Hand-over after the visit to a limb-fitting charity

The charity runs a pool of loan legs. Each leg goes to one adult after another, and the charity's own workshop repairs it at the charity's expense. They need an adjustable below-knee prosthetic leg, unpowered and complete from socket to foot, in one adult size. They will take 100 a year.

What it has to do:
- **Wearer:** up to 98 kg, walking on level ground. The peak of a step is 1.2 times body weight, on the ball of the foot. With the foot flat, the leg must also stand a proof load of 3,220 N along the shin.
- **Limb:** we fit to their adult limb form. It has a rounded end, and measures 87 mm front to back and 88 mm across from about 30 to 120 mm above that end. Their wearers can rest part of their weight on the end. A limb swells and shrinks by about 5 mm across in a day, and the wearer must be able to correct the fit by hand.
- **Height:** the end of the limb must sit anywhere from 320 to 380 mm above the floor, in steps of 2 mm or less. It is set by hand without tools, and must not creep while the wearer walks.
- **Foot:** it goes into a shoe, so at most 250 mm long and 85 mm wide. The ankle should give by at least 3 degrees at push-off.
- **Mass:** 2 kg at most, without the shoe.
- **Surroundings:** rain, dust and sweat.
- **Repair:** the foot wears first. One person should change it in 10 minutes with ordinary hand tools.

They can pay about 1,000 euros a leg to have it made, with any tooling spread over the first three years. Materials, processes and suppliers are open.

## Design

## What one step does to the leg

A 98 kg wearer weighs 961.4 N, so a step peaks at 1.2 × 961.4 = 1,154 N. In a foot about 225 mm long, the ball lies 113 mm ahead of the shin's axis. Push-off therefore bends the leg with 1,154 × 0.113 = 130 N m. That moment, more than the 3,220 N along the shin, sizes most pieces.

## Choices that shape the leg

| Question | Option | At the brief's limits | Result |
|---|---|---|---|
| Height | Clamped tube | 3,220 N at a friction of 0.2 needs 16 kN of pressure round the tube; left a little slack by hand, it lets the leg drop | out |
| Height | Cross pin in a row of holes | 5 mm holes can't lie 2 mm apart | out |
| Height | Screw on the shin's axis | 2 mm a turn, self-locking | chosen |
| Ankle | Pin and two buffers | At 18 mm from the pin, a buffer takes 130 / 0.018 = 7.2 kN, and the pin's bushes wear | out |
| Ankle | Post in an elastomer sleeve | Forces about 31 mm apart: 4.2 kN, nothing slides on a pin | chosen |
| Socket | Hard cup shaped to one limb | A new one for every loan | out |
| Socket | Shallow cup and four laced flaps | Follows the limb | chosen |
| Inner shin | Sintered nylon | Collar peaks at an estimated 85 MPa; the nylon breaks near 48 | out |
| Inner shin | Aluminium | The same 85 MPa swings by 43 either side of its mean; 6061-T6 endures about 97 | chosen |

## Setting the height with bare hands

An octagonal column, 40 x 38 mm, slides in the outer shin. An M14 x 2 screw, 150 long, hangs on the axis and runs in a steel insert at the column's top. Its head sits in a 71 mm thumbwheel that shows through a window in front. The limb's end stands 331 mm above the floor as drawn, and the screw moves it 20 down and 60 up.

Without friction, a step would turn the screw with 1,154 × 0.002 / (2π) = 0.37 N m. A sprung ball under the wheel resists this: about 14 N on 45 degree flanks at 28 mm gives 0.39 N m, and friction adds to it. Twelve clicks a turn make steps of 0.17 mm. Turning the unloaded wheel takes an estimated 0.8 N m, or 23 N at its rim.

In the swing about 1 kg hangs below the guide. Two rubber pads in the column's front face hold it by friction and take up the play.

## A guide that is allowed to rock

At full length 73 mm of column stays in the guide. With the forces two thirds of that apart, 130 N m becomes about 2.7 kN at each end. Beside the hollow rooms, walls of 4 mm in the rear half, where the column's top bears, and 2.5 elsewhere would work close to the endurance of sintered PA12. They are therefore 5 and 3 mm thick, which takes about a third off their bending stress.

The column rocks under this load, and a screw held fast at its head would be bent. So the screw passes the bulkhead in a slot with 1.5 mm each way, and its head slides under the cradle. Grease there could run dry, and renewing it would mean peeling out the glued end pad. A stainless disc on the head therefore runs against a PTFE-lined washer let into the cradle. An M5 lock screw reaches into a slot in the column and stops it at full length.

## An ankle without a pin

An aluminium core is bedded in the keel. Its post stands in an elastomer sleeve, and the inner shin's collar fits over that. Where the slot for the collar screws cuts the post, about 18.6 x 20.6 mm is left: 130 N m / 1,315 mm³ = 99 MPa before stress raisers, and an estimated 140 with them. Each step loads it from zero, so the swing is 70 MPa about the mean. Bare 7075-T6 endures about 160, anodised less, so the core belongs in the fatigue tests. The sleeve should give by about 4 degrees. At 7.9 degrees the collar comes down on the keel's uprights, which limits how far an overload strains the sleeve.

Two M5 screws through the collar hold the foot on. They are tightened on spacers, so they don't crush the sleeve.

## Keel and foot

The keel is a heel blade and a toe blade in one piece. At 66 mm ahead of the axis a toe blade 64 wide and 14 deep would bear 1,154 N × 47 mm / (64 × 14² / 6) = 26 MPa, close to the endurance of moist glass-filled nylon. It is 16 deep, which makes that 20 MPa. Under the instep, 34.5 mm ahead, the keel's section modulus is about 4,400 mm³: 1,154 N × 78.5 mm / 4,400 mm³ = 21 MPa. Two elastomer halves close round it with eight M3 screws, and the blades curve between those screws.

## Holding a limb that changes

The limb's end rests on 6 mm of foam in the cradle. Four lattice flaps bend above its rim. With their foam they leave 85 mm front to back for a limb of 87, so they grip lightly before any lacing.

Two ratchet reels on the front flap each wind a 1.2 mm coated steel lace. Each spool winds in both ends of its lace, so 0.5 N m at a radius of about 6.6 mm gives some 38 N in each. The laces run through raised guides, and there is no other cable.

## What 100 legs a year allow

Three years make 300 legs. A mould for the hollow outer shin would weigh heavily on each, so shin and cradle are sintered, which needs no tool. The TPU pieces get plain aluminium moulds. Only the ankle core and the inner shin are milled from metal, because the moment demands it there.

| Piece | Material | Process | What that asks of the shape |
|---|---|---|---|
| Foot halves | TPU | moulded | cored from the joint plane |
| Keel | PA6-GF30 | milled, its profile from both sides | open side profile |
| Ankle core | aluminium 7075-T6 | milled, anodised | flat sides |
| Ankle block with sleeve | TPU | moulded over the core | draft of 1 degree |
| Inner shin | aluminium 6061-T6 | milled, bored, powder-coated | round bore from below |
| Outer shin, cradle, 4 tie plugs | PA12 | sintered | holes to let powder out of shin and cradle |
| Thumbwheel | ASA | filament-printed | hexagon pocket upward |
| 4 flaps | TPU | moulded curved, then drilled | openings that flare outward |
| 4 liners | foam | cut from 6 mm sheet | one thickness |
| End pad | foam | pressed in a mould | even cup |
| 2 guide pads | NBR | cut from sheet | plain disc |
| Detent spring | stainless steel 304 | coiled | closed ends |

Screws, nuts, inserts, spacers, the lined washer and its disc, the detent ball, reels, laces and the limb form are bought.

## Assembly and repair

1. Bed the core, with its moulded block, in the keel with epoxy; fit four M5 screws; close the foot.
2. Push the spacers in, set the inner shin over the sleeve and bolt it. Fit pads and threaded insert.
3. Slide on the outer shin and fit the lock screw, spring, ball, wheel and core screw. Bed the stainless disc on the screw's head with epoxy.
4. Glue the washer into the cradle's underside, its lining downward. Fit the cradle and its four upright screws, drop in the plugs, glue in the end pad and fit the three radial screws.
5. Stitch the reels to the front flap, then line the flaps and screw them to the rim. Lace last.

A worn foot comes off with its ankle at the two collar screws, with a 3 mm key and an 8 mm spanner.

## Check against the brief

- **Walking at 98 kg:** missed at the flaps, which stretch and give long before 130 N m. Below the cradle I expect it to hold, subject to fatigue tests. Stiff struts rooted in the cradle must carry that moment to the limb, while the flaps only fit it; struts and rim have to be worked out, and use up some of the 0.25 kg left. The model below doesn't have the struts yet, and they must be in it before release.
- **3,220 N, foot flat:** to be tested. The disc on the screw's head presses the washer, and through it the cradle, with at most 3,220 / 201 mm² = 16 MPa. The washer's seat leaves 7.5 mm of the cradle's 10 mm floor, so the floor's bending has to be worked out first, and the test must also show that the floor stands it.
- **Limb form:** met, 85 x 88 mm between the lined flaps for a limb of 87 x 88, with a light squeeze front to back.
- **5 mm of swelling, corrected by hand:** to be tested. The flaps move least just above the rim.
- **Height 320 to 380 mm:** met, 311 to 391, without tools.
- **Steps of 2 mm:** met, 0.17 mm a click.
- **No creep:** to be tested; the detent's margin is small without friction. If the screw turns, the detent needs a stiffer spring.
- **Foot 250 x 85 mm:** met, 224.5 x 74.
- **Ankle give of 3 degrees:** to be tested; estimated 4.
- **2 kg:** estimated 1.75 kg without the struts; to be weighed with them.
- **Rain, dust, sweat:** to be tested. The shin's rooms drain. Steel that is only blackened would rust, so the core screw and the M5 screws and nuts have a zinc-flake coating, and the smaller screws are stainless.
- **Foot change in 10 minutes:** to be timed; two screws.
- **1,000 euros:** not costed. Sintering, simple moulds and bought reels serve it, but the pieces, assembly and tooling spread over 300 legs must be priced before release.

What I don't accept as it stands:
- How long the keel's moist glass-filled nylon and the guide's sintered PA12 last under these steps is not known, even at their present thickness, so both need fatigue tests. If either breaks, the wearer falls.
- The core screw depends on the washer's PTFE lining under the cradle, and renewing it means peeling out the glued end pad. With the lining worn through, the screw would bend at each step and could break, so the lining must outlast the fatigue tests.
- The leg is not proved for the heel and forefoot loads of ISO 10328. It must pass them, static and cyclic, at the level for 100 kg before anyone walks on it.

design.py (build123d, millimetres) builds the pieces and their assembly, and ends with product, the parts list, where each made piece names the folder of its shop programs. Its other words: bodies: what moves as one, the first standing still; joins: how the copies of a body hold; joints: a tree, each at 0 in the pose drawn; holds_by: the pair that keeps a setting, or hand, or load; loose: taken away before the rest moves; stops: copies that meet at the end of a range; couples: gears, screws, belts and cables; followers: pushed along until they touch; springs: their two ends; cables: drawn only; order: each copy with the way it comes from, and how far; show: about six seconds of the product at work; comes_out: pulls right out; prop: only held or worked on; flexes: a piece that bends as the hinge; limbs: a latch, tab or flap that bends as part of its piece; carries: the load of its use; yearly: how many are made in a year; spec: the ratings, loads, sizes and flows of such a product; drives: what moves each axis. Part 1 of 2:

FILE: design.py
"""Adjustable below-knee prosthesis, adult size, laced on its display limb. z runs up the shin, x toward the toes."""

from functools import cache
from math import acos, atan2, cos, degrees, hypot, radians, sin, sqrt, tan

from build123d import *


# The inner shin is milled hollow from aluminium, as pylons are, and coated white

# ---- Standard parts
CLEARANCE_HOLE = {3: 3.4, 4: 4.5, 5: 5.5}  # ISO 273, medium
PITCH = {3: 0.5, 4: 0.7, 5: 0.8}  # ISO 261, coarse
NUT = {3: (5.5, 2.4), 5: (8, 4.7)}  # ISO 4032: across flats, height
LOCK_NUT_H, LOCK_NUT_RING = 6.2, (7.5, 6.4)  # ISO 7040 M5: height, across its ring
BUTTON_HEAD = {3: (5.7, 1.65, 2), 4: (7.6, 2.2, 2.5), 5: (9.5, 2.75, 3)}  # ISO 7380: across, height, key
CAP_HEAD = {3: (5.5, 3, 2.5), 4: (7, 4, 3)}  # ISO 4762: across, height, key
HEAT_INSERT = {"rim": (3, 4, 3.8), "shin": (4, 5.6, 4.7), "tie": (4, 5.6, 8.1), "lock": (5, 6.4, 5.8)}  # brass heat-set inserts: thread, hole, length
CORE_D, CORE_PITCH, CORE_LENGTH, CORE_FLATS, CORE_HEAD = 14, 2, 150, 21, 8.8  # ISO 4017 M14 x 150, class 10.9
HEAD_DISC = (20, 1)  # stainless, on the core screw's head: across, thickness
THRUST_WASHER = (12, 24, 1.5)  # PTFE-lined, in the cradle over that disc: bore, across, thickness
KEY_INSERT_D, KEY_INSERT_PITCH, KEY_INSERT_LENGTH = 20, 1.5, 20  # key-locking insert, M20 x 1.5 outside
KEYS, KEY_W, KEY_R, KEY_LENGTH = 4, 2, 11, 8  # its locking keys, as driven home: count, width, reach, length
SPACER_D, SPACER_BORE, SPACER_LENGTH = 8, 5.3, 35  # round aluminium spacer for M5
SLIDE_PLAY = 0.3  # a side, between printed faces that move
PUSH_PLAY = 0.2  # a side, between printed faces that are pushed together
NUT_SEAT_DEPTH, NUT_SEAT_R = 1.5, 1  # milled seats that keep the ankle's nuts from turning
LEAD_IN = 0.6

# ---- Foot. Rows: x, half width, half width of the top, sole, crease, top
FOOT_ROWS = [
    (-61, 10, 6, 11, 15, 19), (-59.5, 17, 12, 7, 17, 22), (-55, 24, 18, 3, 20, 26), (-48, 29.5, 23, 0.8, 24, 31),
    (-38, 33, 24, 0, 27, 37), (-27, 34.5, 20, 0, 25.5, 42.5), (-19, 34.5, 19.5, 0.5, 25, 44), (-10, 34.5, 19.5, 2.5, 26, 44),
    (8, 34.5, 19.5, 8.5, 33, 44), (23, 34.5, 19.5, 10.3, 34, 44), (37, 34.8, 20.5, 8, 30.5, 43.6), (46, 35, 23, 6.5, 25.5, 42),
    (56, 35.5, 27, 5.8, 25, 39), (68, 36.5, 33, 5, 26, 34), (80, 37, 33.5, 3.8, 22, 28.5), (92, 37, 33.5, 2.2, 18, 24),
    (104, 37, 33.5, 0.6, 15.5, 21), (113, 37, 33, 0, 14, 19), (124, 36, 32, 0, 13, 17.5), (140, 33, 29, 3, 15, 19.5),
    (155, 27.5, 23, 7, 18.5, 23), (160.5, 24.5, 21, 9, 17, 20.5), (163.5, 20, 17.5, 12, 15.3, 17),
]
FOOT_TOP = 44
FOOT_BLENDS = (5.5, 2, 4.5)  # sole edge, crease, top edge
FOOT_DRAFT = 1
FOOT_WALL, FOOT_RIB = 2.8, 2.4
FOOT_ROOM = (-50, 153)
FOOT_RIBS = (-22.5, 24, 84, 120, 137)
FOOT_SCREWS = [(-34, 25.5), (0, 38.5), (37, 38), (46.5, 11), (66, 29), (105.5, 16), (158.5, 15),
               (-55, 14)]
FOOT_SCREW_LENGTH, FOOT_SCREW_SEAT, FOOT_BOSS_R = 25, 10.5, 4.8
FOOT_NUT_GRIP = 0.1  # a side: the floor of its pocket pinches each nut

# ---- Ankle: a bush. The block is moulded round an aluminium core, which stands in the keel, and runs on as a sleeve into the collar.
# A step (130 N m) rocks the core by 4 degrees, and only squeezes the sleeve (9.5 MPa), before it at the mouth and behind it at the top.
# The core then works at 140 MPa. A stumble (253 N m) rocks it by 6 degrees, and is still short of the stop.
# The collar screws pass through slots: they keep the foot on
ANKLE_Z = 60  # middle of the four screws
ANKLE_SCREWS = [(0, 6.5), (0, -6.5), (8, 0), (-8, 0)]  # y, z
ANKLE_SCREW_LENGTH = 40
ANKLE_PIVOT, ANKLE_RANGE = 101, 7.9  # height about which the core rocks, and its angle each way to the stop, which no step reaches
BLOCK_T, BLOCK_W, BLOCK_BOTTOM, BLOCK_TOP, BLOCK_R, BLOCK_EDGE_R, BLOCK_DRAFT = 26, 36, 48.5, 73, 3.5, 3, 1
BLOCK_NECK_W, BLOCK_NECK_Z = 31.5, 76
SOCKET_X, SOCKET_Y, SOCKET_R, SOCKET_TOP, BORE_D = SPACER_LENGTH + 0.1, 33, 9, 112, 32  # the weight stands on the ledge between socket and bore
SLEEVE_ROWS = [(77, -1), (86, -0.35), (96, 0.15), (SOCKET_TOP, 0.15)]  # height, oversize a side: a barrel, so that it bears evenly when it rocks
SLEEVE_TIP_ROWS = [(SOCKET_TOP - 1, -0.1), (121, -0.4), (130, -1)]  # the same, in the bore
SLOT_W, SLOT_UP, SLOT_DOWN, SLOT_SKIN = SPACER_D - 0.2, 1.3, 1.8, 0.8  # each slot grips its spacer, and lets it rise and sink so far
NECK_W, NECK_Z, NECK_FILLET = 28, 42, 2  # the core between the uprights
POST = [(BLOCK_T / 2, 71, 0), (10.5, 72.5, 4), (10.25, 84, 40), (9, 99, 40), (4.3, 127, 3)]  # the core in the sleeve: x, z, radius
POST_TAPER, POST_TOP_W, POST_TAPER_R, POST_EDGE_R = (104, 116), 18, 8, 2  # between these heights it narrows, to enter the bore
TENON_T, TENON_W, TENON_R, TENON_SEAT, BOND_GAP = BLOCK_T - 0.2, 24, 6.5, 18, 0.1  # the mortise in the keel, whose floor takes the weight
TENON_WINDOW_Z = 25.5  # a second window lightens it
PRONG_T, PRONG_SHORT = 14, 0.3  # the tenon's rear half reaches on down to just short of the keel's underside, for a longer lever
UPRIGHT_T, UPRIGHT_W, UPRIGHT_R, UPRIGHT_EDGE_R, UPRIGHT_EDGE_FROM = 5, 36, 6, 1.5, 44.5
UPRIGHT_X = BLOCK_T / 2 + UPRIGHT_T

# ---- Keel: a toe blade and a heel blade, which pass between the foot screws in long curves. Corners: x, z, radius
# The toe blade is deepest over the screw in the arch, and tapers so that a step stresses its underside evenly
KEEL_UNDER = [(-45, 3.6, 1.5), (-20, 3, 40), (14, 13.2, 40), (35, 12.6, 20), (46.5, 16, 12), (62.5, 8.4, 40), (108, 2.6, 60), (124, 2.6, 40), (132, 4, 1.5)]
KEEL_TOE_TOP = [(132, 9, 1.5), (104, 12, 20), (78, 22.2, 20), (63, 24.5, 10), (54.5, 39.5, 14), (34.5, 32.7, 12), (UPRIGHT_X, 40, 6.5)]
KEEL_SADDLE = (33.5, 6.5)  # between the uprights: height, radius
KEEL_HEEL_TOP = [(-UPRIGHT_X, 41.5, 8), (-26, 32, 10), (-30, 12, 8), (-45, 8.5, 1.5)]
KEEL_W, KEEL_SHOULDER = 64, [(-41, 18, 20), (10, 39, 40)]  # from this line it widens at 45 degrees from the width of its uprights
KEEL_STEP = (KEEL_W - UPRIGHT_W) / 2
KEEL_PLAY = 0.1
TOE_X, TOE_Z, TOE_RANGE = 66, 16, 1.9  # the middle of the toe blade's bend, and how far it turns up with 98 kg on the ball

# ---- Inner shin: aluminium 6061-T6, bored from below. In a step its collar works at 85 MPa at most, its column at 25
INNER_Z = 78
COLLAR_X, COLLAR_Y, COLLAR_R, COLLAR_EDGE = 43, 41, 14, 0.5
SHOULDER_FROM, SHOULDER_TO, SHOULDER_W = 34.5, 41.5, 2.2  # the collar runs out into the column
COLUMN_X, COLUMN_Y, COLUMN_CHAMFER, COLUMN_LEAD_IN = 40, 38, 8, 1
COLLAR_SCREWS, COLLAR_SCREW_LENGTH = (84, 98), 50  # they are tightened on spacers, and so tie the collar's walls; their ends stand out behind it
TAP_DRILL, THREAD_DEPTH = KEY_INSERT_D - KEY_INSERT_PITCH, KEY_INSERT_LENGTH  # through the column's top
FLUTES, FLUTE_D, FLUTE_R, FLUTE_DEPTH, DRILL_POINT = 4, 8, 15.5, 92, 140  # drilled from the top, to lighten the column's thick corners
SHORTER, LONGER = 20, 60  # travel of the shin
STOP_SLOT_W, STOP_RUN_OUT = 6, 2
# Two rubber pads in the column's front face press it against the back of the guide. They take up its play, and their friction keeps the
# foot from dropping in the swing. Under a step's moment they give way, and the walls of the guide bear it.
GUIDE_PAD_D, GUIDE_PAD_T, GUIDE_PAD_DEPTHS = 8, 4, (10, 60)  # from the column's top
PAD_POCKET_D, PAD_POCKET_DEPTH = 10, 2.8  # with room for the rubber to spread

# ---- Outer shin. Rows: height above its lower end, front, rear, half width, crown of the rear, rear corner radius
SHIN_Z, SHIN_LENGTH = 140, 175
SHIN_ROWS = [
    (0, 28, 25, 30, 1, 19), (22, 30, 25.5, 31, 1, 19), (42, 31.7, 27, 32.5, 1.3, 19.5), (59, 33, 30, 34, 2, 20),
    (75, 34, 34, 35.5, 2.7, 20.5), (92, 34.3, 38.7, 37.3, 3.7, 21.5), (110, 34.3, 42, 39, 4.7, 22.5), (127, 34, 42.5, 40.5, 5.7, 24),
    (145, 34, 42, 41.7, 6.5, 26), (158, 34, 42, 42, 6.5, 26), (SHIN_LENGTH, 34, 42, 42, 6.5, 26),
]
SHIN_FRONT_R, SHIN_FRONT_CROWN, SHIN_SIDE_CROWN, SHIN_END_R = 15, 1.5, 3.5, 5.5
SHIN_TOP = SHIN_Z + SHIN_LENGTH
SHIN_WALL, GUIDE_WALL, SHIN_ROOM_FROM, BULKHEAD_T = 2.2, 3, 12, 6
GUIDE_BAND, GUIDE_BAND_WALL = (55, 105), 5  # the guide's rear half is thicker where the top of the drawn-out column bears on it
# The guide carries a step's moment, and rocks under it. The core screw follows the column fore and aft, so that it isn't bent: it passes
# the bulkhead in a slot, its wheel has room in the pocket, and the disc on its head slides under a PTFE-lined washer in the cradle.
CORE_FLOAT = 1.5  # each way in the slot
RECESS_X, RECESS_W, RECESS_SPAN, RECESS_POINT, RECESS_FLOOR = 0.5, 12.5, (50, 144), 14, 29.5
RECESS_LEAN = 2.5
RECESS_RIM_W, RECESS_RIM_H, RECESS_BLENDS = 6.5, 1.5, (1.8, 1.2)
CALF_RECESS_W, CALF_RECESS_SPAN, CALF_RECESS_FLOOR, CALF_RECESS_BLEND = 24, (36, 146), 27, 2
SEAM_W, SEAM_DEPTH = 0.8, 0.3  # down the back, from the lock screw to the lower end
FURROW_Y, FURROW_R, FURROW_RUN_OUT = 8.5, 2.4, 24  # along both sides of the calf recess
# The lock screw is tightened on its insert. Its tip stands free in a slot of the column, and only keeps the leg from being wound apart.
LOCK_Z, LOCK_SCREW_LENGTH = 186, 10  # it is taken out to part the shins
LOCK_D = HEAT_INSERT["lock"][0]
GUIDE_PLAY, GUIDE_LEAD_IN = 0.25, 1.2  # a side, before the column is coated
DRAIN_D, DRAIN_Y = 4, 25  # no drain pierces the guide's front half, which a step stretches
DRAIN_Z = SHIN_ROOM_FROM + DRAIN_D / 2 - 0.5

# ---- Thumbwheel and its detent
WHEEL_R, WHEEL_H, WHEEL_GROOVES, WHEEL_GROOVE_R, WHEEL_EDGE = 35.5, 14.8, 18, 1.2, 1
WHEEL_ROOMS, WHEEL_ROOM_R, WHEEL_SPOKE, WHEEL_FLOOR = 6, (16, 32), 3, 4
WHEEL_POCKET_R, WHEEL_POCKET_DEPTH, WINDOW_W = WHEEL_R + CORE_FLOAT, 16, 37
BULKHEAD_Z = SHIN_TOP - WHEEL_POCKET_DEPTH
WHEEL_FLOAT = 0.8  # under the wheel, so that the cradle never clamps it; the guide pads keep the disc on the core screw's head up against the washer in the cradle
WHEEL_Z = BULKHEAD_Z + WHEEL_FLOAT
INNER_LENGTH = BULKHEAD_Z - BULKHEAD_T - SHORTER - INNER_Z  # at its shortest the column meets the bulkhead
DETENT_X, DETENT_BALL, DETENT_HOLE, DETENT_DEPTH = 28, 5, 5.4, 16
DIMPLES, DIMPLE_D, DIMPLE_DEPTH = 12, 4.4, 2.2  # they are long along the radius, so the ball stays seated while the wheel follows the screw
SPRING_WIRE, SPRING_D, SPRING_COILS, SPRING_FREE = 0.7, 4.8, 10, 17.5  # the detent alone keeps a step from turning the screw
BALL_Z = WHEEL_Z + DIMPLE_DEPTH - DETENT_BALL / sqrt(2)
SPRING_Z = BULKHEAD_Z - DETENT_DEPTH
SPRING_FITTED = round(BALL_Z - sqrt((DETENT_BALL / 2) ** 2 - (SPRING_D / 2 - SPRING_WIRE) ** 2) - SPRING_Z, 2)

# ---- Cradle, heights from the top of the shin. Rows: height, front, fullness of the front (2 is a circle)
CRADLE_R, CRADLE_H = 52, 28.5
CRADLE_ROWS = [(-20, 36.5, 2.75), (-10, 36.5, 2.75), (1, 36.5, 2.75), (5, 37.5, 2.7), (10, 44, 2.35), (14, 50, 2.08), (17, CRADLE_R, 2), (CRADLE_H, CRADLE_R, 2)]
SKIRT_REAR, SKIRT_FRONT, SKIRT_NOTCH_X, SKIRT_EDGE_R, SKIRT_CORNER_R = -19, -14, 30, 3, 6
CUP_FLOOR, CUP_FLOOR_R, CUP_FLANK_R = 10, 24, 22.5  # height and radius of the floor, radius of the flank
CUP_ARC = degrees(acos(1 - (CRADLE_H - CUP_FLOOR) / CUP_FLANK_R))
CRADLE_ROOM = [(28, 3), (48, 3), (48, 16), (44, 16), (38, 11.5), (28, 7.5)]
CRADLE_ROOMS, CRADLE_ROOM_ARC = (88, 180, 272), 54  # middle angles, width
CRADLE_SCREW_Z, CRADLE_SCREW_ANGLES, CRADLE_SCREW_LENGTH, CRADLE_SCREW_SEAT = 308.5, (90, 180, 270), 10, 48
# Four upright screws under the pad tie the cradle down to the shin's thick rear corners: 500 N each at most with 98 kg on the ball
TIE_R, TIE_ANGLES, TIE_SCREW_LENGTH, TIE_SEAT, TIE_HOLE_DEPTH = 41.8, (125, 145, 215, 235), 16, 7.5, 10.5
TIE_POCKET_D = BUTTON_HEAD[4][0] + 2 * SLIDE_PLAY
PLUG_Z, PLUG_TOP = TIE_SEAT + BUTTON_HEAD[4][1], 24  # a plug stands on each head, flush with the cup
FOAM_T = 6

# ---- Flaps, in angles about the shin's axis and heights above their screws
ROOT_Z, ROOT_SCREW_ANGLES, ROOT_SCREW_LENGTH = 337, (-40.5, 0, 40.5), 8  # the screws fill their inserts
ROOT_RIB_ANGLES = (ROOT_SCREW_ANGLES[0] / 2, ROOT_SCREW_ANGLES[-1] / 2)
ROOT_RIB_H, ROOT_RIB_T, ROOT_RIB_Z, ROOT_RIB_ARC = 3, 2, 0.5, 29  # between the screws, ribs hook into the rim and share the pull
FLAP_T, FLAP_BEAD, FLAP_BEAD_W, FLAP_BORDER, FLAP_HALF_ANGLE = 2.8, 0.8, 2, 4, 44.7
FLAP_BOTTOM, FLAP_TOP, EAR_R = -2, 115.5, 4.5
FLAP_BEND = {"front": (8, 24), "side": (8, 24), "rear": (8, 36)}  # between these heights the lace draws a flap in from the rim; it is moulded so
FLAP_R = {"front": CRADLE_R, "side": 50, "rear": 45}  # inside, above the bend
WIDE_EDGE = [(6, FLAP_HALF_ANGLE), (12, 41), (20, 38.5), (39, 36), (58, 32), (75, 27.5), (88, 24.3), (102, 23.3), (FLAP_TOP, 23)]  # height, half angle
NARROW_EDGE = [(6, FLAP_HALF_ANGLE), (12, 41.5), (20, 37), (32, 31.5), (48, 28), (63, 26), (87, 23), (102, 21.5), (FLAP_TOP, 21)]
SIDE_SWEEP = [(6, 0), (12, 1), (20, 3), (32, 7.5), (48, 10), (63, 11.5), (87, 13.3), (102, 14), (FLAP_TOP, 14.3)]  # height, angle toward the front
LATTICE_ROWS, LATTICE_FIRST, LATTICE_RISE, LATTICE_ANGLE = 9, 9, 11.75, 18
DIAMOND_W, DIAMOND_H, DIAMOND_R = 11, 16.5, 1.8  # on the inside
FLARE = 20  # of openings and guides; their axes lean halfway from the radius to the mould's pull, so that they draw
LATTICE_SPAN = (3, FLAP_TOP - 4)
GUIDE_Z = {"low": 33, "mid": 67.5, "top": 110}
GUIDE_ANGLE = {"front": {"low": 32, "mid": 21, "top": 22.5}, "rear": {"low": 31, "mid": 23, "top": 21}, "side": {"low": 25.5, "mid": 17, "top": 18}}
GUIDE_R, GUIDE_LIFT, GUIDE_HOLE = 2.9, 2.3, 2.5  # the hole takes two laces side by side
FLAP_HINGE_Z, FLAP_OPENS, FLAP_CLOSES = 6, 8, 9
LINER_INSET = 0.8
LINER_BOTTOM = {kind: LATTICE_FIRST + row * LATTICE_RISE for kind, row in (("front", 0), ("side", 1), ("rear", 2))}  # from where its flap comes in to the limb

# ---- Dials and laces
DIAL_Z = {"lower": 25, "upper": 105.5}
DIAL_SEAT_R, DIAL_SOLID_R = 18.5, 11.5  # a pad backs the flange up to the flap's edge, and no opening has its middle within the second radius
STITCH_D, STITCH_R, STITCH_ANGLES = 1.3, 15.8, (22, 6, -40, -56)  # two pairs of holes a side, all 4 or more below the flap's edge
DIAL_X = CRADLE_R + FLAP_T + FLAP_BEAD
DIAL_FLANGE_D, DIAL_BODY_D, DIAL_BODY_H, DIAL_FLOOR, DIAL_ROOM_R, DIAL_POST_D = 36, 27, 8, 3.3, 11, 5
KNOB_D, KNOB_TOP, KNOB_PADS = 26, 14.5, 6
SPOOL_R, LACE_LEVEL, LACE_PORT_Y, LACE_D = 6, 5.5, 6.6, 1.2
LACE_LEAVES = -20  # the angle at which a lace's first end leaves the spool for its port
DIAL_LUG_Y, DIAL_EYE_LEVEL, DIAL_EYE_D = 15.8, 3, 2.8
DIAL_DEGREES = {"lower": 40, "upper": 95}  # of a dial for each degree of the flaps: the lace that the gaps give up, wound on the spool

# ---- Display limb. Rows: height above its end, rear, front, half width
LIMB_Z = SHIN_TOP + CUP_FLOOR + FOAM_T
LIMB_ROWS = [
    (0, -23, 24, 23.5), (3, -32, 33, 32.5), (8, -37, 39, 38), (14, -39.3, 42.5, 40.8), (27, -40, 46.5, 43), (47, -40.1, 47.2, 43.9),
    (82, -40.1, 47.2, 44), (119, -40.3, 47.6, 44.1), (129, -43.3, 51, 46.3), (138, -46, 52.3, 47.3), (156, -51.3, 54.3, 50),
    (173, -58.7, 56.7, 53), (191, -67.3, 57.4, 56), (208, -74.7, 56.7, 58), (225, -81.3, 55.5, 60), (242, -87.5, 53.3, 62),
    (259, -93, 50.7, 64), (276, -98.5, 48.6, 66), (297, -105, 46, 68.5),
]
LIMB_TOP, LIMB_TOP_TILT, LIMB_WALL, LIMB_VENT = 278, 14.7, 2.5, 12


# ======================================================================== Helpers

def between(table, at):
    """The value of a table of (place, value) at that place."""
    k = min(max(sum(row[0] <= at for row in table) - 1, 0), len(table) - 2)
    (a, u), (b, v) = table[k], table[k + 1]
    return u + (v - u) * min(max((at - a) / (b - a), 0), 1)


def even(rows, count):
    """Rows at even steps, on curves that pass through the given ones and never overshoot them."""
    steps = [hypot(b[0] - a[0], max(abs(v - u) for u, v in zip(a[1:], b[1:]))) for a, b in zip(rows, rows[1:])]
    rates = [[(v - u) / h for u, v in zip(a, b)] for a, b, h in zip(rows, rows[1:], steps)]
    slopes = [rates[0], *([2 * p * q / (p + q) if p * q > 0 else 0 for p, q in zip(a, b)] for a, b in zip(rates, rates[1:])), rates[-1]]
    out = []
    for i in range(count):
        s, k = i * sum(steps) / (count - 1), 0
        while k < len(steps) - 1 and s > steps[k]:
            s, k = s - steps[k], k + 1
        t, h = s / steps[k], steps[k]
        out.append([(1 + 2 * t) * (1 - t) ** 2 * a + t * (1 - t) ** 2 * h * p + t * t * (3 - 2 * t) * b + t * t * (t - 1) * h * q
                    for a, b, p, q in zip(rows[k], rows[k + 1], slopes[k], slopes[k + 1])])
    return out


def polar(r, angle, z=0.0):
    return Vector(r * cos(radians(angle)), r * sin(radians(angle)), z)


def radial(r, angle, z):
    """A plane that faces outward from the shin's axis; its y points up."""
    return Plane(polar(r, angle, z), x_dir=polar(1, angle + 90), z_dir=polar(1, angle))


def hexagon(flats):
    """The corner radius of a hexagon."""
    return flats / sqrt(3)


def rounded_outline(corners):
    """A sketch through corners (u, v, radius)."""
    with BuildSketch(mode=Mode.PRIVATE) as outline:
        Polygon(*[corner[:2] for corner in corners], align=None)
        for u, v, radius in corners:
            if radius:
                fillet(outline.vertices().sort_by_distance((u, v, 0))[0], radius)
    return outline.sketch


def nut_seat():
    """For an ISO 4032 or ISO 7040 M5 nut."""
    with BuildSketch(mode=Mode.PRIVATE) as seat:
        RegularPolygon(hexagon(NUT[5][0] + 2 * PUSH_PLAY), 6, rotation=30)
        fillet(seat.vertices(), NUT_SEAT_R)
    return seat.sketch


UP = (Align.CENTER, Align.CENTER, Align.MIN)
DOWN = (Align.CENTER, Align.CENTER, Align.MAX)


# ======================================================================== Foot

def foot_section(x, half, top_half, sole, crease, top, blends):
    """Half a section: flat sole, side wall, shoulder and top, with blended corners. It reaches 2 past the middle."""
    edge_top = top - top_half * tan(radians(FOOT_DRAFT))
    corners = [Vector(x, y, z) for y, z in ((-2, sole), (half, sole), (half, crease), (top_half, edge_top), (-2, top))]
    edges, last = [], corners[0]
    for before, corner, after, blend in zip(corners, corners[1:], corners[2:], blends):
        start, end = (corner + (p - corner).normalized() * min(blend, 0.45 * (p - corner).length) for p in (before, after))
        edges += [Edge.make_line(last, start), Edge.make_bezier(start, corner, end)]
        last = end
    return Face(Wire([*edges, Edge.make_line(last, corners[-1]), Edge.make_line(corners[-1], corners[0])]))


@cache
def foot_skin():
    with BuildPart() as skin:
        loft([foot_section(*row, FOOT_BLENDS) for row in even(FOOT_ROWS, 44)])
    return skin.part


@cache
def foot_room():
    """The cored inside of a foot half, between its ribs and screw bosses."""
    rows = []
    for x, half, top_half, sole, crease, top in FOOT_ROWS[2:-2]:
        low, high = sole + FOOT_WALL, top - FOOT_WALL
        rows.append((x, half - FOOT_WALL, min(top_half - FOOT_WALL / 2, half - FOOT_WALL - 2), low, min(crease - FOOT_WALL / 2, high - 2.5), high))
    ends = [FOOT_ROOM[0] - FOOT_RIB / 2, *FOOT_RIBS, FOOT_ROOM[1] + FOOT_RIB / 2]
    with BuildPart() as room:
        loft([foot_section(*row, (2.5, 2.5, 2.5)) for row in even(rows, 18)])
        with BuildSketch(Plane.XZ.offset(1)):
            for start, end in zip(ends, ends[1:]):
                with Locations(((start + end) / 2, FOOT_TOP / 2)):
                    Rectangle(end - start - FOOT_RIB, FOOT_TOP)
            for x, z in FOOT_SCREWS[:-2]:
                way = 1 if z > between([corner[:2] for corner in KEEL_UNDER], x) else -1
                free = between([(row[0], row[-1]) for row in rows], x) - z > FOOT_BOSS_R + FOOT_RIB and way > 0
                with Locations((x, z)):
                    Circle(FOOT_BOSS_R, mode=Mode.SUBTRACT)
                with Locations((x, z + way * FOOT_TOP / 2)):  # a boss merges with the wall, or stands on a rib
                    Rectangle(FOOT_RIB if free else 2 * FOOT_BOSS_R - 1, FOOT_TOP, mode=Mode.SUBTRACT)
        extrude(amount=-45, mode=Mode.INTERSECT)
    return room.part


def stop_height(x):
    """The tops of the uprights slope as the collar's underside does at the ankle's stop, so that the two meet flat."""
    return ANKLE_PIVOT + (INNER_Z - ANKLE_PIVOT) / cos(radians(ANKLE_RANGE)) - abs(x) * tan(radians(ANKLE_RANGE))


def keel_profile():
    """The keel from the side: x, z."""
    front = [(UPRIGHT_X, stop_height(UPRIGHT_X), 0), (BLOCK_T / 2, stop_height(BLOCK_T / 2), 0), (BLOCK_T / 2, *KEEL_SADDLE)]
    return rounded_outline([*KEEL_UNDER, *KEEL_TOE_TOP, *front, *[(-x, z, r) for x, z, r in front[::-1]], *KEEL_HEEL_TOP])


def keel_shoulder():
    """The part of the keel's side that stands out beyond the uprights: x, z."""
    beyond, below = KEEL_UNDER[-1][0] + 2 * KEEL_STEP, -2 * KEEL_STEP
    return rounded_outline([*KEEL_SHOULDER[::-1], (KEEL_SHOULDER[0][0], below, 0), (beyond, below, 0), (beyond, KEEL_SHOULDER[-1][1], 0)])


def tenon_section(length, gap=0.0):
    """The keel's mortise, from the rear upright forward; with a gap, the core in it."""
    with BuildSketch(mode=Mode.PRIVATE) as section:
        with Locations(((length - TENON_T) / 2, 0)):
            RectangleRounded(length - 2 * gap, TENON_W - 2 * gap, TENON_R - gap)
    return section.sketch


@cache
def keel_blank(play=0.0):
    """Blades and uprights without rounds and holes; with play, their seat in the foot halves."""
    with BuildPart() as keel:
        with BuildSketch(Plane.XZ):
            add(keel_profile())
            if play:
                offset(amount=play)
        extrude(amount=KEEL_W / 2 + play, both=True)
        with BuildPart(mode=Mode.INTERSECT):
            with BuildSketch(Plane.XZ.offset(UPRIGHT_W / 2 + play)):
                add(keel_shoulder())
            extrude(amount=KEEL_STEP + 0.5, taper=45)
            mirror(about=Plane.XZ)
            Box(4 * KEEL_UNDER[-1][0], UPRIGHT_W + 2 * play, 4 * INNER_Z)
    return keel.part


def make_keel():
    with BuildPart() as keel:
        add(keel_blank())
        fillet(keel.edges().filter_by(lambda edge: edge.center().Z > ANKLE_Z + UPRIGHT_R and abs(edge.center().Y) > 1), UPRIGHT_R)
        with BuildSketch(Plane.XY.offset(UPRIGHT_EDGE_FROM)):
            with GridLocations(BLOCK_T + UPRIGHT_T, 0, 2, 1):
                Rectangle(UPRIGHT_T + 1, UPRIGHT_W + 1)
                RectangleRounded(UPRIGHT_T, UPRIGHT_W, UPRIGHT_EDGE_R, mode=Mode.SUBTRACT)
        extrude(amount=INNER_Z, mode=Mode.SUBTRACT)
        with BuildSketch(Plane.YZ.offset(-UPRIGHT_X)):
            with Locations([(y, ANKLE_Z + z) for y, z in ANKLE_SCREWS]):
                Circle(CLEARANCE_HOLE[5] / 2)
        extrude(amount=2 * UPRIGHT_X, mode=Mode.SUBTRACT)
        with BuildSketch(Plane.YZ.offset(-UPRIGHT_X)):
            with Locations([(y, ANKLE_Z + z) for y, z in ANKLE_SCREWS]):
                add(nut_seat())
        extrude(amount=NUT_SEAT_DEPTH, mode=Mode.SUBTRACT)
        for length, bottom in ((TENON_T, TENON_SEAT), (PRONG_T, 0)):
            with BuildSketch(Plane.XY.offset(bottom)):
                add(tenon_section(length))
            extrude(amount=NECK_Z - bottom, mode=Mode.SUBTRACT)
    return keel.part


@cache
def foot_seat():
    """The room that keel and ankle core take in the foot halves. The boss of one foot screw reaches through the core."""
    with BuildPart() as seat:
        with BuildSketch(Plane.XZ):
            with Locations((0, KEEL_SADDLE[0] - 1)):
                Rectangle(BLOCK_T, INNER_Z - KEEL_SADDLE[0], align=(Align.CENTER, Align.MIN))
            with Locations(FOOT_SCREWS[1]):
                Circle(FOOT_BOSS_R, mode=Mode.SUBTRACT)
        extrude(amount=NECK_W / 2 + KEEL_PLAY, both=True)
        add(keel_blank(KEEL_PLAY))
    return seat.part


def foot_pockets(nuts):
    """Pockets from the outside of a foot half: hexagons for ISO 4032 M3 nuts, or round ones for ISO 4762 M3 heads."""
    flats, height = NUT[3]
    with BuildPart() as pockets:
        if nuts:
            for x, z in FOOT_SCREWS:
                for depth, play in ((0, -FOOT_NUT_GRIP), (height, -FOOT_NUT_GRIP), (height + 1, PUSH_PLAY / 2), (30, PUSH_PLAY / 2)):
                    with BuildSketch(Plane.XZ.offset(-FOOT_SCREW_SEAT - depth)):
                        with Locations((x, z)):
                            RegularPolygon(hexagon(flats + 2 * play), 6, rotation=30)
                loft(ruled=True)
        else:
            with BuildSketch(Plane.XZ.offset(-FOOT_SCREW_SEAT)):
                with Locations(FOOT_SCREWS):
                    Circle(CAP_HEAD[3][0] / 2 + SLIDE_PLAY)
            extrude(amount=-30)
    return pockets.part


def foot_screw_holes():
    with BuildPart() as holes:
        with BuildSketch(Plane.XZ.offset(1)):
            with Locations(FOOT_SCREWS):
                Circle(CLEARANCE_HOLE[3] / 2)
        extrude(amount=-FOOT_SCREW_SEAT - 1)
    return holes.part


@cache
def foot_shell():
    with BuildPart() as shell:
        add(foot_skin())
        split(bisect_by=Plane.XZ, keep=Keep.BOTTOM)
        add(foot_room(), mode=Mode.SUBTRACT)
        add(foot_seat(), mode=Mode.SUBTRACT)
        add(foot_screw_holes(), mode=Mode.SUBTRACT)
    return shell.part


def make_left_foot_half():
    with BuildPart() as half:
        add(foot_shell())
        add(foot_pockets(nuts=False), mode=Mode.SUBTRACT)
    return half.part


def make_right_foot_half():
    with BuildPart() as half:
        add(foot_shell())
        add(foot_pockets(nuts=True), mode=Mode.SUBTRACT)
        mirror(about=Plane.XZ, mode=Mode.REPLACE)
    return half.part


# ======================================================================== Ankle and shins

def mirrored(side):
    """An outline from the corners (u, v, radius) of its right half."""
    return rounded_outline([*side, *[(-u, v, r) for u, v, r in side[::-1]]])


def core_profile():
    """The ankle core from the side: x, z."""
    end = [(x, between([corner[:2] for corner in KEEL_UNDER], x) + PRONG_SHORT, 0) for x in (-BLOCK_T / 2, BLOCK_T / 2)]
    return rounded_outline([*end, *POST, *[(-x, z, r) for x, z, r in POST[::-1]]])


def core_front():
    """The ankle core from the front: y, z."""
    return mirrored([(NECK_W / 2, 0, 0), (NECK_W / 2, POST_TAPER[0], 0), (POST_TOP_W / 2, POST_TAPER[1], POST_TAPER_R), (POST_TOP_W / 2, POST[-1][1], 0)])


def spacer_slot(low, high, skin=0.0):
    """Room for the spacers between two heights: y, z."""
    with BuildSketch(mode=Mode.PRIVATE) as slot:
        with Locations((0, (low - SLOT_DOWN + high + SLOT_UP) / 2)):
            SlotOverall(high - low + SPACER_D + SLOT_DOWN + SLOT_UP + 2 * skin, SLOT_W + 2 * skin, rotation=90)
    return slot.sketch


@cache
def make_ankle_core():
    with BuildPart() as core:
        with BuildSketch(Plane.XZ):
            add(core_profile())
        extrude(amount=NECK_W / 2, both=True)
        fillet(core.faces().filter_by(Axis.Y).edges().filter_by(lambda edge: edge.center().Z > POST[0][1]), POST_EDGE_R)
        with BuildSketch(Plane.YZ):
            add(core_front())
        extrude(amount=BLOCK_T, both=True, mode=Mode.INTERSECT)
        with BuildPart(mode=Mode.SUBTRACT) as waste:  # all round the tenon, up to a fillet under the neck
            Box(2 * NECK_W, 2 * NECK_W, NECK_Z, align=UP)
            extrude(tenon_section(TENON_T, BOND_GAP), amount=NECK_Z, mode=Mode.SUBTRACT)
            fillet(waste.faces().sort_by(Axis.Z)[-1].inner_wires()[0].edges(), NECK_FILLET)
        with BuildSketch():
            Rectangle(2 * NECK_W, 2 * NECK_W)
            add(tenon_section(PRONG_T, BOND_GAP), mode=Mode.SUBTRACT)
        extrude(amount=TENON_SEAT, mode=Mode.SUBTRACT)
        with BuildSketch(Plane.XZ):
            with Locations(FOOT_SCREWS[1], (0, TENON_WINDOW_Z)):
                Circle(FOOT_BOSS_R + PUSH_PLAY)
        extrude(amount=NECK_W, both=True, mode=Mode.SUBTRACT)
        with BuildSketch(Plane.YZ):
            with Locations([(y, ANKLE_Z + z) for y, z in ANKLE_SCREWS]):
                Circle(CLEARANCE_HOLE[5] / 2)
            add(spacer_slot(*COLLAR_SCREWS, SLOT_SKIN))
        extrude(amount=BLOCK_T, both=True, mode=Mode.SUBTRACT)
    return core.part


def sleeve_section(z, oversize, lean=0):
    """The front half of the sleeve, with draft on its sides; lean gives draft to an end."""
    x, y = SOCKET_X / 2 + oversize, SOCKET_Y / 2 + max(oversize, oversize / 3)
    drafted = y - x * tan(radians(BLOCK_DRAFT))
    return Plane.XY.offset(z).rotated((0, lean * BLOCK_DRAFT, 0)) * rounded_outline([(0, -y, 0), (x, -drafted, SOCKET_R), (x, drafted, SOCKET_R), (0, y, 0)])


@cache
def block_blank():
    """Block and sleeve as the mould shapes them, with the core's room still filled."""
    first, *middle, last = SLEEVE_ROWS
    with BuildPart() as blank:
        with BuildSketch(Plane.YZ):
            add(mirrored([(BLOCK_W / 2, BLOCK_BOTTOM, BLOCK_R), (BLOCK_W / 2, BLOCK_TOP, BLOCK_R), (BLOCK_NECK_W / 2, BLOCK_NECK_Z, BLOCK_R), (BLOCK_NECK_W / 2 - 1, COLLAR_SCREWS[0], BLOCK_R)]))
        extrude(amount=BLOCK_T / 2, taper=BLOCK_DRAFT)
        fillet(blank.faces().sort_by(Axis.X)[-1].edges(), BLOCK_EDGE_R)
        loft([sleeve_section(*first, -1), *(sleeve_section(*row) for row in middle), sleeve_section(last[0] + PUSH_PLAY, last[1], 1)], ruled=True)
        mirror(about=Plane.YZ)
        with BuildSketch(Plane.XZ):
            Polygon((0, SLEEVE_TIP_ROWS[0][0]), *[(BORE_D / 2 + oversize, z) for z, oversize in SLEEVE_TIP_ROWS], (0, SLEEVE_TIP_ROWS[-1][0] + LEAD_IN), align=None)
        revolve(axis=Axis.Z)
        with BuildSketch(Plane.YZ):
            add([spacer_slot(z, z) for z in COLLAR_SCREWS])
        extrude(amount=SOCKET_X, both=True, mode=Mode.SUBTRACT)
    return blank.part


def make_ankle_block():
    with BuildPart() as block:
        add(block_blank())
        Box(BLOCK_T + 1, NECK_W, POST[0][1] - POST_EDGE_R / 2, align=UP, mode=Mode.SUBTRACT)  # the core's neck lies bare before and behind
        add(make_ankle_core(), mode=Mode.SUBTRACT)
    return block.part


def column_section(z, grow=0.0):
    """The octagon on which the two shins slide."""
    x, y, corner = COLUMN_X / 2 + grow, COLUMN_Y / 2 + grow, COLUMN_CHAMFER + grow * (2 - sqrt(2))
    side = [(x, y - corner), (x - corner, y), (corner - x, y), (-x, y - corner)]
    with BuildSketch(Plane.XY.offset(z), mode=Mode.PRIVATE) as section:
        Polygon(*side, *[(u, -v) for u, v in side[::-1]], align=None)
    return section.sketch


def socket_section():
    """The collar's socket for the sleeve"""
    with BuildSketch(mode=Mode.PRIVATE) as section:
        RectangleRounded(SOCKET_X, SOCKET_Y, SOCKET_R)
    return section.sketch


def stop_slot():
    """In the column's rear wall: y, z. At full length the lock screw meets its top"""
    with BuildSketch(mode=Mode.PRIVATE) as slot:
        with Locations((0, LOCK_Z - INNER_Z + (LONGER - SHORTER - STOP_RUN_OUT) / 2)):
            SlotOverall(LONGER + SHORTER + STOP_RUN_OUT + LOCK_D, STOP_SLOT_W, rotation=90)
    return slot.sketch


def make_inner_shin():
    with BuildPart() as shin:
        loft([column_section(0, SHOULDER_W), column_section(SHOULDER_FROM, SHOULDER_W), column_section(SHOULDER_TO), column_section(INNER_LENGTH)], ruled=True)
        with BuildSketch():
            RectangleRounded(COLLAR_X, COLLAR_Y, COLLAR_R)
        extrude(amount=INNER_LENGTH, mode=Mode.INTERSECT)
        chamfer(shin.edges().group_by(Axis.Z)[-1], COLUMN_LEAD_IN)
        extrude(socket_section(), amount=SOCKET_TOP - INNER_Z, mode=Mode.SUBTRACT)
        chamfer(shin.edges().group_by(Axis.Z)[0], COLLAR_EDGE)
        Cylinder(BORE_D / 2, INNER_LENGTH - THREAD_DEPTH, align=UP, mode=Mode.SUBTRACT)
        with Locations((0, 0, INNER_LENGTH)):  # the M20 x 1.5 seat of the key-locking insert
            Cylinder(KEY_INSERT_D / 2, THREAD_DEPTH, align=DOWN, mode=Mode.SUBTRACT)
            Cone(KEY_INSERT_D / 2, KEY_INSERT_D / 2 + COLLAR_EDGE, COLLAR_EDGE, align=DOWN, mode=Mode.SUBTRACT)
        with Locations((0, 0, INNER_LENGTH)), PolarLocations(FLUTE_R, FLUTES, start_angle=45):
            Cylinder(FLUTE_D / 2, FLUTE_DEPTH, align=DOWN, mode=Mode.SUBTRACT)
            with Locations((0, 0, -FLUTE_DEPTH)):
                Cone(0, FLUTE_D / 2, FLUTE_D / 2 / tan(radians(DRILL_POINT / 2)), align=DOWN, mode=Mode.SUBTRACT)
        with BuildSketch(Plane.XY.offset(INNER_LENGTH)):  # ways for the insert's keys
            with PolarLocations(KEY_R / 2, KEYS):
                SlotCenterToCenter(KEY_R, KEY_W)
        extrude(amount=-KEY_LENGTH - 1, mode=Mode.SUBTRACT)
        with BuildSketch(Plane.YZ):
            with Locations([(0, z - INNER_Z) for z in COLLAR_SCREWS]):
                Circle(CLEARANCE_HOLE[5] / 2)
        extrude(amount=COLLAR_X, both=True, mode=Mode.SUBTRACT)
        with BuildSketch(Plane.YZ):
            add(stop_slot())
        extrude(amount=-COLUMN_X, mode=Mode.SUBTRACT)
        with Locations([radial(COLUMN_X / 2, 0, INNER_LENGTH - depth) for depth in GUIDE_PAD_DEPTHS]):
            Cylinder(PAD_POCKET_D / 2, PAD_POCKET_DEPTH, align=DOWN, mode=Mode.SUBTRACT)
    return shin.part


def make_guide_pad():
    with BuildPart() as pad:
        Cylinder(GUIDE_PAD_D / 2, GUIDE_PAD_T, align=UP)
    return pad.part


def shin_section(z, front, rear, half, rear_crown, rear_r, grow=0.0):
    """Four crowned faces with round corners."""
    front, rear, half = front + grow, rear + grow, half + grow
    x0, x1, y = -rear + rear_crown, front - SHIN_FRONT_CROWN, half - SHIN_SIDE_CROWN
    with BuildSketch(Plane.XY.offset(z), mode=Mode.PRIVATE) as section:
        with BuildLine():
            ThreePointArc((x1, -y), (front, 0), (x1, y))
            ThreePointArc((x1, y), (0, half), (x0, y))
            ThreePointArc((x0, y), (-rear, 0), (x0, -y))
            ThreePointArc((x0, -y), (0, -half), (x1, -y))
        make_face()
        corners = section.vertices().sort_by(Axis.X)
        fillet(corners[2:], SHIN_FRONT_R + grow)
        fillet(section.vertices().filter_by(lambda v: abs(v.X - x0) < 1e-4), rear_r + grow)
    return section.sketch


def shin_body(grow=0.0):
    with BuildPart() as body:
        loft([shin_section(*row, grow=grow) for row in even(SHIN_ROWS, 12)])
    return body.part


def recess_outline(y, grow):
    """The long hexagon of a side recess on the plane at y."""
    half, tip = RECESS_W / 2 + grow, (RECESS_SPAN[1] - RECESS_SPAN[0]) / 2 + grow + 2
    shoulder = tip - RECESS_POINT - grow / 2 - 2
    with BuildSketch(Plane.XZ.offset(-y), mode=Mode.PRIVATE) as outline:
        with Locations((RECESS_X, sum(RECESS_SPAN) / 2)):
            Polygon((0, -tip), (half, -shoulder), (half, shoulder), (0, tip), (-half, shoulder), (-half, -shoulder), align=None, rotation=-RECESS_LEAN)
        fillet(outline.vertices(), 2 + grow / 2)
    return outline.sketch


def calf_recess():
    """The long recess at the back, with a furrow down each side of its floor."""
    low, high = CALF_RECESS_SPAN
    with BuildPart() as recess:
        for depth, taper in ((CALF_RECESS_FLOOR, 4), (46, 0)):
            with BuildSketch(Plane.YZ.offset(-depth)):
                with Locations((0, (low + high) / 2)):
                    RectangleRounded(CALF_RECESS_W + 2 - taper, high - low, 4)
        loft()
        with Locations([(-CALF_RECESS_FLOOR, side * FURROW_Y, low + FURROW_RUN_OUT) for side in (1, -1)]):
            Cone(0.6, FURROW_R, FURROW_RUN_OUT, align=DOWN)
            Cylinder(FURROW_R, high - low - FURROW_RUN_OUT - 3, align=UP)
    return recess.part


def shin_rooms():
    """Four rooms between guide and skin, parted by a rib behind each face."""
    top = SHIN_LENGTH - WHEEL_POCKET_DEPTH - BULKHEAD_T
    with BuildPart() as rooms:
        with BuildSketch(Plane.XY.offset(SHIN_ROOM_FROM)):
            Rectangle(100, 100)
            Rectangle(GUIDE_WALL, 100, mode=Mode.SUBTRACT)
            Rectangle(100, GUIDE_WALL, mode=Mode.SUBTRACT)
            Rectangle(50, CALF_RECESS_W + 3 * GUIDE_WALL, align=(Align.MAX, Align.CENTER), mode=Mode.SUBTRACT)
            add(column_section(0, GUIDE_PLAY + GUIDE_WALL), mode=Mode.SUBTRACT)
        extrude(amount=top - SHIN_ROOM_FROM)
        with BuildSketch(Plane.XY.offset(GUIDE_BAND[0])):
            add(column_section(0, GUIDE_PLAY + GUIDE_BAND_WALL))
            split(bisect_by=Plane.YZ, keep=Keep.BOTTOM)
        extrude(amount=GUIDE_BAND[1] - GUIDE_BAND[0], mode=Mode.SUBTRACT)
        for side in (1, -1):  # an even wall behind each side recess
            loft([recess_outline(side * (RECESS_FLOOR - SHIN_WALL), SHIN_WALL - 1.3), recess_outline(side * 46, SHIN_WALL + 1.5)], mode=Mode.SUBTRACT)
        with Locations((DETENT_X, 0, top)):
            Box(20, DETENT_HOLE + 2 * SHIN_WALL, DETENT_DEPTH - BULKHEAD_T + SHIN_WALL, align=DOWN, mode=Mode.SUBTRACT)
        add(shin_body(-SHIN_WALL), mode=Mode.INTERSECT)
    return rooms.part


def rim_tops(shin):
    """The raised faces round the two side recesses: the smallest faces that have a hole."""
    return shin.faces().filter_by(lambda face: len(face.inner_wires()) == 1).sort_by(SortBy.AREA)[:2]

def make_outer_shin():
    bulkhead = SHIN_LENGTH - WHEEL_POCKET_DEPTH
    with BuildPart() as shin:
        add(shin_body())
        fillet(shin.edges().group_by(Axis.Z)[0], SHIN_END_R)
        with BuildPart():  # a raised rim round each side recess
            for side in (1, -1):
                loft([recess_outline(side * RECESS_FLOOR, RECESS_RIM_W), recess_outline(side * 46, RECESS_RIM_W - 0.5)])
            add(shin_body(RECESS_RIM_H), mode=Mode.INTERSECT)
        for side in (1, -1):
            loft([recess_outline(side * RECESS_FLOOR, -1), recess_outline(side * 46, 1.5)], mode=Mode.SUBTRACT)
        fillet([edge for top in rim_tops(shin) for edge in top.inner_wires()[0].edges()], RECESS_BLENDS[0])
        fillet([edge for top in rim_tops(shin) for edge in top.outer_wire().edges()], RECESS_BLENDS[1])
        add(calf_recess(), mode=Mode.SUBTRACT)
        fillet(shin.edges(Select.NEW).filter_by(lambda edge: edge.center().X < -CALF_RECESS_FLOOR - CALF_RECESS_BLEND), CALF_RECESS_BLEND)
        with BuildPart(mode=Mode.SUBTRACT):
            Box(2 * CALF_RECESS_FLOOR, SEAM_W, LOCK_Z - SHIN_Z, align=(Align.MAX, Align.CENTER, Align.MIN))
            add(shin_body(-SEAM_DEPTH), mode=Mode.SUBTRACT)
        # guide for the column, with a lead-in
        extrude(column_section(0, GUIDE_PLAY), amount=bulkhead - BULKHEAD_T, mode=Mode.SUBTRACT)
        loft([column_section(0, GUIDE_PLAY + GUIDE_LEAD_IN), column_section(2 * GUIDE_LEAD_IN, GUIDE_PLAY)], mode=Mode.SUBTRACT)
        add(shin_rooms(), mode=Mode.SUBTRACT)
        # wheel pocket, its window, the core screw's slot, the detent's bore and the powder holes
        with BuildSketch(Plane.XY.offset(bulkhead)):
            Circle(WHEEL_POCKET_R)
            Rectangle(50, WINDOW_W, align=(Align.MIN, Align.CENTER))
        extrude(amount=WHEEL_POCKET_DEPTH + 1, mode=Mode.SUBTRACT)
        with BuildSketch(Plane.XY.offset(bulkhead)):
            SlotOverall(CORE_D + 2 * CORE_FLOAT, CORE_D + 2 * SLIDE_PLAY)
        extrude(amount=-BULKHEAD_T, mode=Mode.SUBTRACT)
        with Locations((0, 0, bulkhead)):
            with Locations((DETENT_X, 0)):
                Cylinder(DETENT_HOLE / 2, DETENT_DEPTH, align=DOWN, mode=Mode.SUBTRACT)
            with PolarLocations(31, 4, start_angle=45):
                Cylinder(3.5, BULKHEAD_T + 1, align=DOWN, mode=Mode.SUBTRACT)
        with Locations([radial(WHEEL_POCKET_R - 1, angle, CRADLE_SCREW_Z - SHIN_Z) for angle in CRADLE_SCREW_ANGLES]):
            Cylinder(HEAT_INSERT["shin"][1] / 2, 10, align=UP, mode=Mode.SUBTRACT)
        with Locations([polar(TIE_R, angle, SHIN_LENGTH) for angle in TIE_ANGLES]):
            Cylinder(HEAT_INSERT["tie"][1] / 2, TIE_HOLE_DEPTH, align=DOWN, mode=Mode.SUBTRACT)
        with Locations(radial(0, 180, LOCK_Z - SHIN_Z)):
            Cylinder(HEAT_INSERT["lock"][1] / 2, CALF_RECESS_FLOOR + 1, align=UP, mode=Mode.SUBTRACT)
        # the rear rooms drain into the guide, and the front ones through the side ribs into them
        with Locations([radial(0, angle, DRAIN_Z) for angle in (135, 225)]):
            Cylinder(DRAIN_D / 2, COLUMN_X / 2 + 2 * GUIDE_WALL + 0.5, align=UP, mode=Mode.SUBTRACT)
        with BuildSketch(Plane.YZ):
            with Locations([(side * DRAIN_Y, DRAIN_Z) for side in (1, -1)]):
                Circle(DRAIN_D / 2)
        extrude(amount=GUIDE_WALL, both=True, mode=Mode.SUBTRACT)
    return shin.part


def make_thumbwheel():
    with BuildPart() as wheel:
        Cylinder(WHEEL_R, WHEEL_H, align=UP)
        chamfer(wheel.edges().filter_by(GeomType.CIRCLE), WHEEL_EDGE)
        with BuildSketch():
            Circle(WHEEL_R + WHEEL_EDGE)
            with BuildSketch(mode=Mode.SUBTRACT) as rim:
                Circle(WHEEL_R)
                with PolarLocations(WHEEL_R, WHEEL_GROOVES, start_angle=180 / WHEEL_GROOVES):
                    Circle(WHEEL_GROOVE_R, mode=Mode.SUBTRACT)
                fillet(rim.vertices().filter_by(lambda corner: abs(hypot(corner.X, corner.Y) - WHEEL_R) < 0.001), WHEEL_EDGE)
        extrude(amount=WHEEL_H, mode=Mode.SUBTRACT)
        Cylinder(CORE_D / 2 + PUSH_PLAY, WHEEL_H, align=UP, mode=Mode.SUBTRACT)
        with BuildSketch(Plane.XY.offset(SHIN_TOP - CORE_HEAD - WHEEL_Z)):  # pocket for the ISO 4017 M14 head
            RegularPolygon(hexagon(CORE_FLATS + 2 * PUSH_PLAY), 6)
        extrude(amount=CORE_HEAD, mode=Mode.SUBTRACT)
        chamfer(wheel.faces().sort_by(Axis.Z)[-1].inner_wires()[0].edges(), LEAD_IN)
        with BuildSketch(Plane.XY.offset(WHEEL_FLOOR)) as rooms:
            Circle(WHEEL_ROOM_R[1])
            Circle(WHEEL_ROOM_R[0], mode=Mode.SUBTRACT)
            with PolarLocations(WHEEL_R / 2, WHEEL_ROOMS):
                Rectangle(WHEEL_R, WHEEL_SPOKE, mode=Mode.SUBTRACT)
            fillet(rooms.vertices(), WHEEL_SPOKE / 2)
        extrude(amount=WHEEL_H, mode=Mode.SUBTRACT)
        with BuildSketch():
            with PolarLocations(DETENT_X, DIMPLES):
                SlotCenterToCenter(2 * CORE_FLOAT, DIMPLE_D)
        extrude(amount=DIMPLE_DEPTH - 0.2, taper=45, mode=Mode.SUBTRACT)
    return wheel.part


def make_detent_spring():
    with BuildPart() as spring:
        Cylinder(SPRING_D / 2, SPRING_FITTED, align=UP)
        Cylinder(SPRING_D / 2 - SPRING_WIRE, SPRING_FITTED, align=UP, mode=Mode.SUBTRACT)
    return spring.part


# ======================================================================== Cradle

def cradle_section(z, front, fullness):
    """Round behind, and drawn in at the front to the shin's face."""
    points = []
    for angle in range(-90, 91, 10):
        c, s = abs(cos(radians(angle))), abs(sin(radians(angle)))
        points.append(polar(min(((c / front) ** fullness + (s / CRADLE_R) ** fullness) ** (-1 / fullness), CRADLE_R), angle, z))
    face = Edge.make_spline(points, [Vector(1, 0, 0), Vector(-1, 0, 0)], parameters=[radians(10 * k) * CRADLE_R for k in range(len(points))], scale=False)
    return Face(Wire([face, Edge.make_three_point_arc(points[-1], (-CRADLE_R, 0, z), points[0])]))


def root_ribs(angles, play=0.0):
    """The ribs on the flaps' roots at these angles, with z = 0 at the screws; with play, their grooves in the rim."""
    with BuildPart() as ribs:
        for angle in angles:
            with BuildSketch(Plane.XZ.rotated((0, 0, angle - ROOT_RIB_ARC / 2 - 5 * play))):
                with Locations((CRADLE_R, ROOT_RIB_Z - play / 2)):
                    Rectangle(2 * (ROOT_RIB_T + play), ROOT_RIB_H + play)
            revolve(axis=Axis.Z, revolution_arc=ROOT_RIB_ARC + 10 * play)
    return ribs.part


def cup(wall=0.0, beyond=1.0):
    """The hollow of the cradle, less a wall; its flank runs on straight beyond the rim."""
    with BuildPart() as hollow:
        with BuildSketch(Plane.XZ):
            with BuildLine():
                flank = CenterArc((CUP_FLOOR_R, CUP_FLOOR + CUP_FLANK_R), CUP_FLANK_R - wall, -90, CUP_ARC)
                rim = flank @ 1 + flank % 1 * beyond
                Polyline(flank @ 1, rim, (0, rim.Y), (0, CUP_FLOOR + wall), flank @ 0)
            make_face()
        revolve(axis=Axis.Z)
    return hollow.part


def make_cradle():
    """Its origin is the middle of the face that lies on the outer shin."""
    roots = [flap + angle for flap in (0, 90, 180, 270) for angle in ROOT_SCREW_ANGLES]
    slope = degrees(atan2(SKIRT_FRONT - SKIRT_REAR, SKIRT_NOTCH_X + CRADLE_R))
    with BuildPart() as cradle:
        loft([cradle_section(*row) for row in even(CRADLE_ROWS, 25)])
        split(bisect_by=Plane((SKIRT_NOTCH_X, 0, SKIRT_FRONT)).rotated((0, -slope, 0)))
        fillet(cradle.faces().filter_by(GeomType.PLANE).sort_by(Axis.Z)[0].edges(), SKIRT_EDGE_R)
        extrude(shin_section(0, *SHIN_ROWS[-1][1:], grow=PUSH_PLAY), amount=SKIRT_REAR - 1, mode=Mode.SUBTRACT)
        with BuildSketch(Plane.XZ) as notch:  # the skirt ends before the shin's front face, with a round corner
            under = (SKIRT_NOTCH_X - 2 * SKIRT_CORNER_R, SKIRT_FRONT - SKIRT_EDGE_R)
            Polygon((SKIRT_NOTCH_X, 0), (SKIRT_NOTCH_X, SKIRT_FRONT + 1), under, (CRADLE_R, under[1]), (CRADLE_R, 0), align=None)
            fillet(notch.vertices().sort_by_distance((SKIRT_NOTCH_X, SKIRT_FRONT, 0))[0], SKIRT_CORNER_R)
        extrude(amount=CRADLE_R, both=True, mode=Mode.SUBTRACT)
        add(cup(), mode=Mode.SUBTRACT)
        fillet(cradle.faces().sort_by(Axis.Z)[-1].inner_wires()[0].edges(), 1.5)
        with BuildPart(mode=Mode.SUBTRACT):  # rooms under the cup, each with two powder holes
            for angle in CRADLE_ROOMS:
                with BuildSketch(Plane.XZ.rotated((0, 0, angle - CRADLE_ROOM_ARC / 2))):
                    Polygon(*CRADLE_ROOM, align=None)
                revolve(axis=Axis.Z, revolution_arc=CRADLE_ROOM_ARC)
                with Locations([polar(CRADLE_ROOM[0][0] + 5, angle + way * CRADLE_ROOM_ARC / 3) for way in (1, -1)]):
                    Cylinder(3, 2 * CRADLE_ROOM[0][1] + 1)
        with Locations([radial(CRADLE_R + 1, angle, ROOT_Z - SHIN_TOP) for angle in roots]):
            Cylinder(HEAT_INSERT["rim"][1] / 2, HEAT_INSERT["rim"][2] + 2.5, align=DOWN, mode=Mode.SUBTRACT)
        with Locations((0, 0, ROOT_Z - SHIN_TOP)):
            add(root_ribs([flap + angle for flap in (0, 90, 180, 270) for angle in ROOT_RIB_ANGLES], PUSH_PLAY), mode=Mode.SUBTRACT)
        with Locations([polar(TIE_R, angle, TIE_SEAT) for angle in TIE_ANGLES]):
            Cylinder(CLEARANCE_HOLE[4] / 2, TIE_SEAT, align=DOWN, mode=Mode.SUBTRACT)
            Cylinder(TIE_POCKET_D / 2, CRADLE_H, align=UP, mode=Mode.SUBTRACT)
        with Locations([radial(CRADLE_SCREW_SEAT, angle, CRADLE_SCREW_Z - SHIN_TOP) for angle in CRADLE_SCREW_ANGLES]):
            Cylinder(CLEARANCE_HOLE[4] / 2, 8, align=DOWN, mode=Mode.SUBTRACT)
            Cylinder(CAP_HEAD[4][0] / 2 + SLIDE_PLAY, 8, align=UP, mode=Mode.SUBTRACT)
        Cylinder(THRUST_WASHER[1] / 2 + PUSH_PLAY, 2 * (HEAD_DISC[1] + THRUST_WASHER[2]), mode=Mode.SUBTRACT)  # seat of the lined washer, with room for the disc to slide
    return cradle.part


def make_tie_plug():
    """It fills the pocket of a tie screw up to the cup's flank; +x points away from the shin's axis."""
    with BuildPart() as plug:
        Cylinder(TIE_POCKET_D / 2 - PUSH_PLAY, PLUG_TOP - PLUG_Z, align=UP)
        chamfer(plug.edges().sort_by(Axis.Z)[0], LEAD_IN)
        with Locations((-TIE_R, 0, -PLUG_Z)):
            add(cup(), rotation=(0, 0, 180), mode=Mode.SUBTRACT)
    return plug.part


def make_end_pad():
    """A foam cup without a seam, glued into the cradle and over its plugs."""
    with BuildPart() as pad:
        add(cup())
        add(cup(FOAM_T), mode=Mode.SUBTRACT)
        split(bisect_by=Plane.XY.offset(CRADLE_H), keep=Keep.BOTTOM)
    return pad.part


# ======================================================================== Flaps and liners
# A flap stands on the shin's axis, with z = 0 at its screws and +x through the middle one.

def flap_radius(kind, z):
    """Inside radius at a height: two equal arcs lead from the rim to the limb."""
    (low, high), step = FLAP_BEND[kind], CRADLE_R - FLAP_R[kind]
    t = min(max((z - low) / (high - low), 0), 1)
    return CRADLE_R - step * (2 * t * t if t < 0.5 else 1 - 2 * (1 - t) ** 2)


def flap_sweep(kind, z):
    return between(SIDE_SWEEP, z) if kind == "side" else 0


def flap_spread(kind, z):
    """The rear flap has the front one's outline, and spans a wider angle where it is drawn in."""
    return CRADLE_R / flap_radius(kind, z) if kind == "rear" else 1


def flap_edge(kind, z, side, inset=0.0):
    """The angle of a flap's edge at a height; side is 1 or -1."""
    half = between(NARROW_EDGE if kind == "side" else WIDE_EDGE, z)
    return flap_sweep(kind, z) + side * (half - degrees(inset / CRADLE_R)) * flap_spread(kind, z)


def edge_heights(kind):
    return [z for z, _ in (NARROW_EDGE if kind == "side" else WIDE_EDGE)]


def flap_sector(kind, depth, half_angle=FLAP_HALF_ANGLE, over=10):
    """All that lies between the axis and the surface that is depth outside a flap's inner face."""
    (low, high), top = FLAP_BEND[kind], FLAP_TOP + over
    at = [(flap_radius(kind, z) + depth, z) for z in (-over, low, (low + high) / 2, high, top)]
    with BuildPart() as sector:
        with BuildSketch(Plane.XZ.rotated((0, 0, -half_angle))):
            with BuildLine():
                if FLAP_R[kind] == CRADLE_R:
                    Line(at[0], at[-1])
                else:
                    Line(*at[:2])
                    TangentArc(*at[1:3], tangent=(0, 1))
                    TangentArc(at[3], at[2], tangent=(0, -1))
                    Line(*at[3:])
                Polyline(at[-1], (0, top), (0, -over), at[0])
            make_face()
        revolve(axis=Axis.Z, revolution_arc=2 * half_angle)
    return sector.part
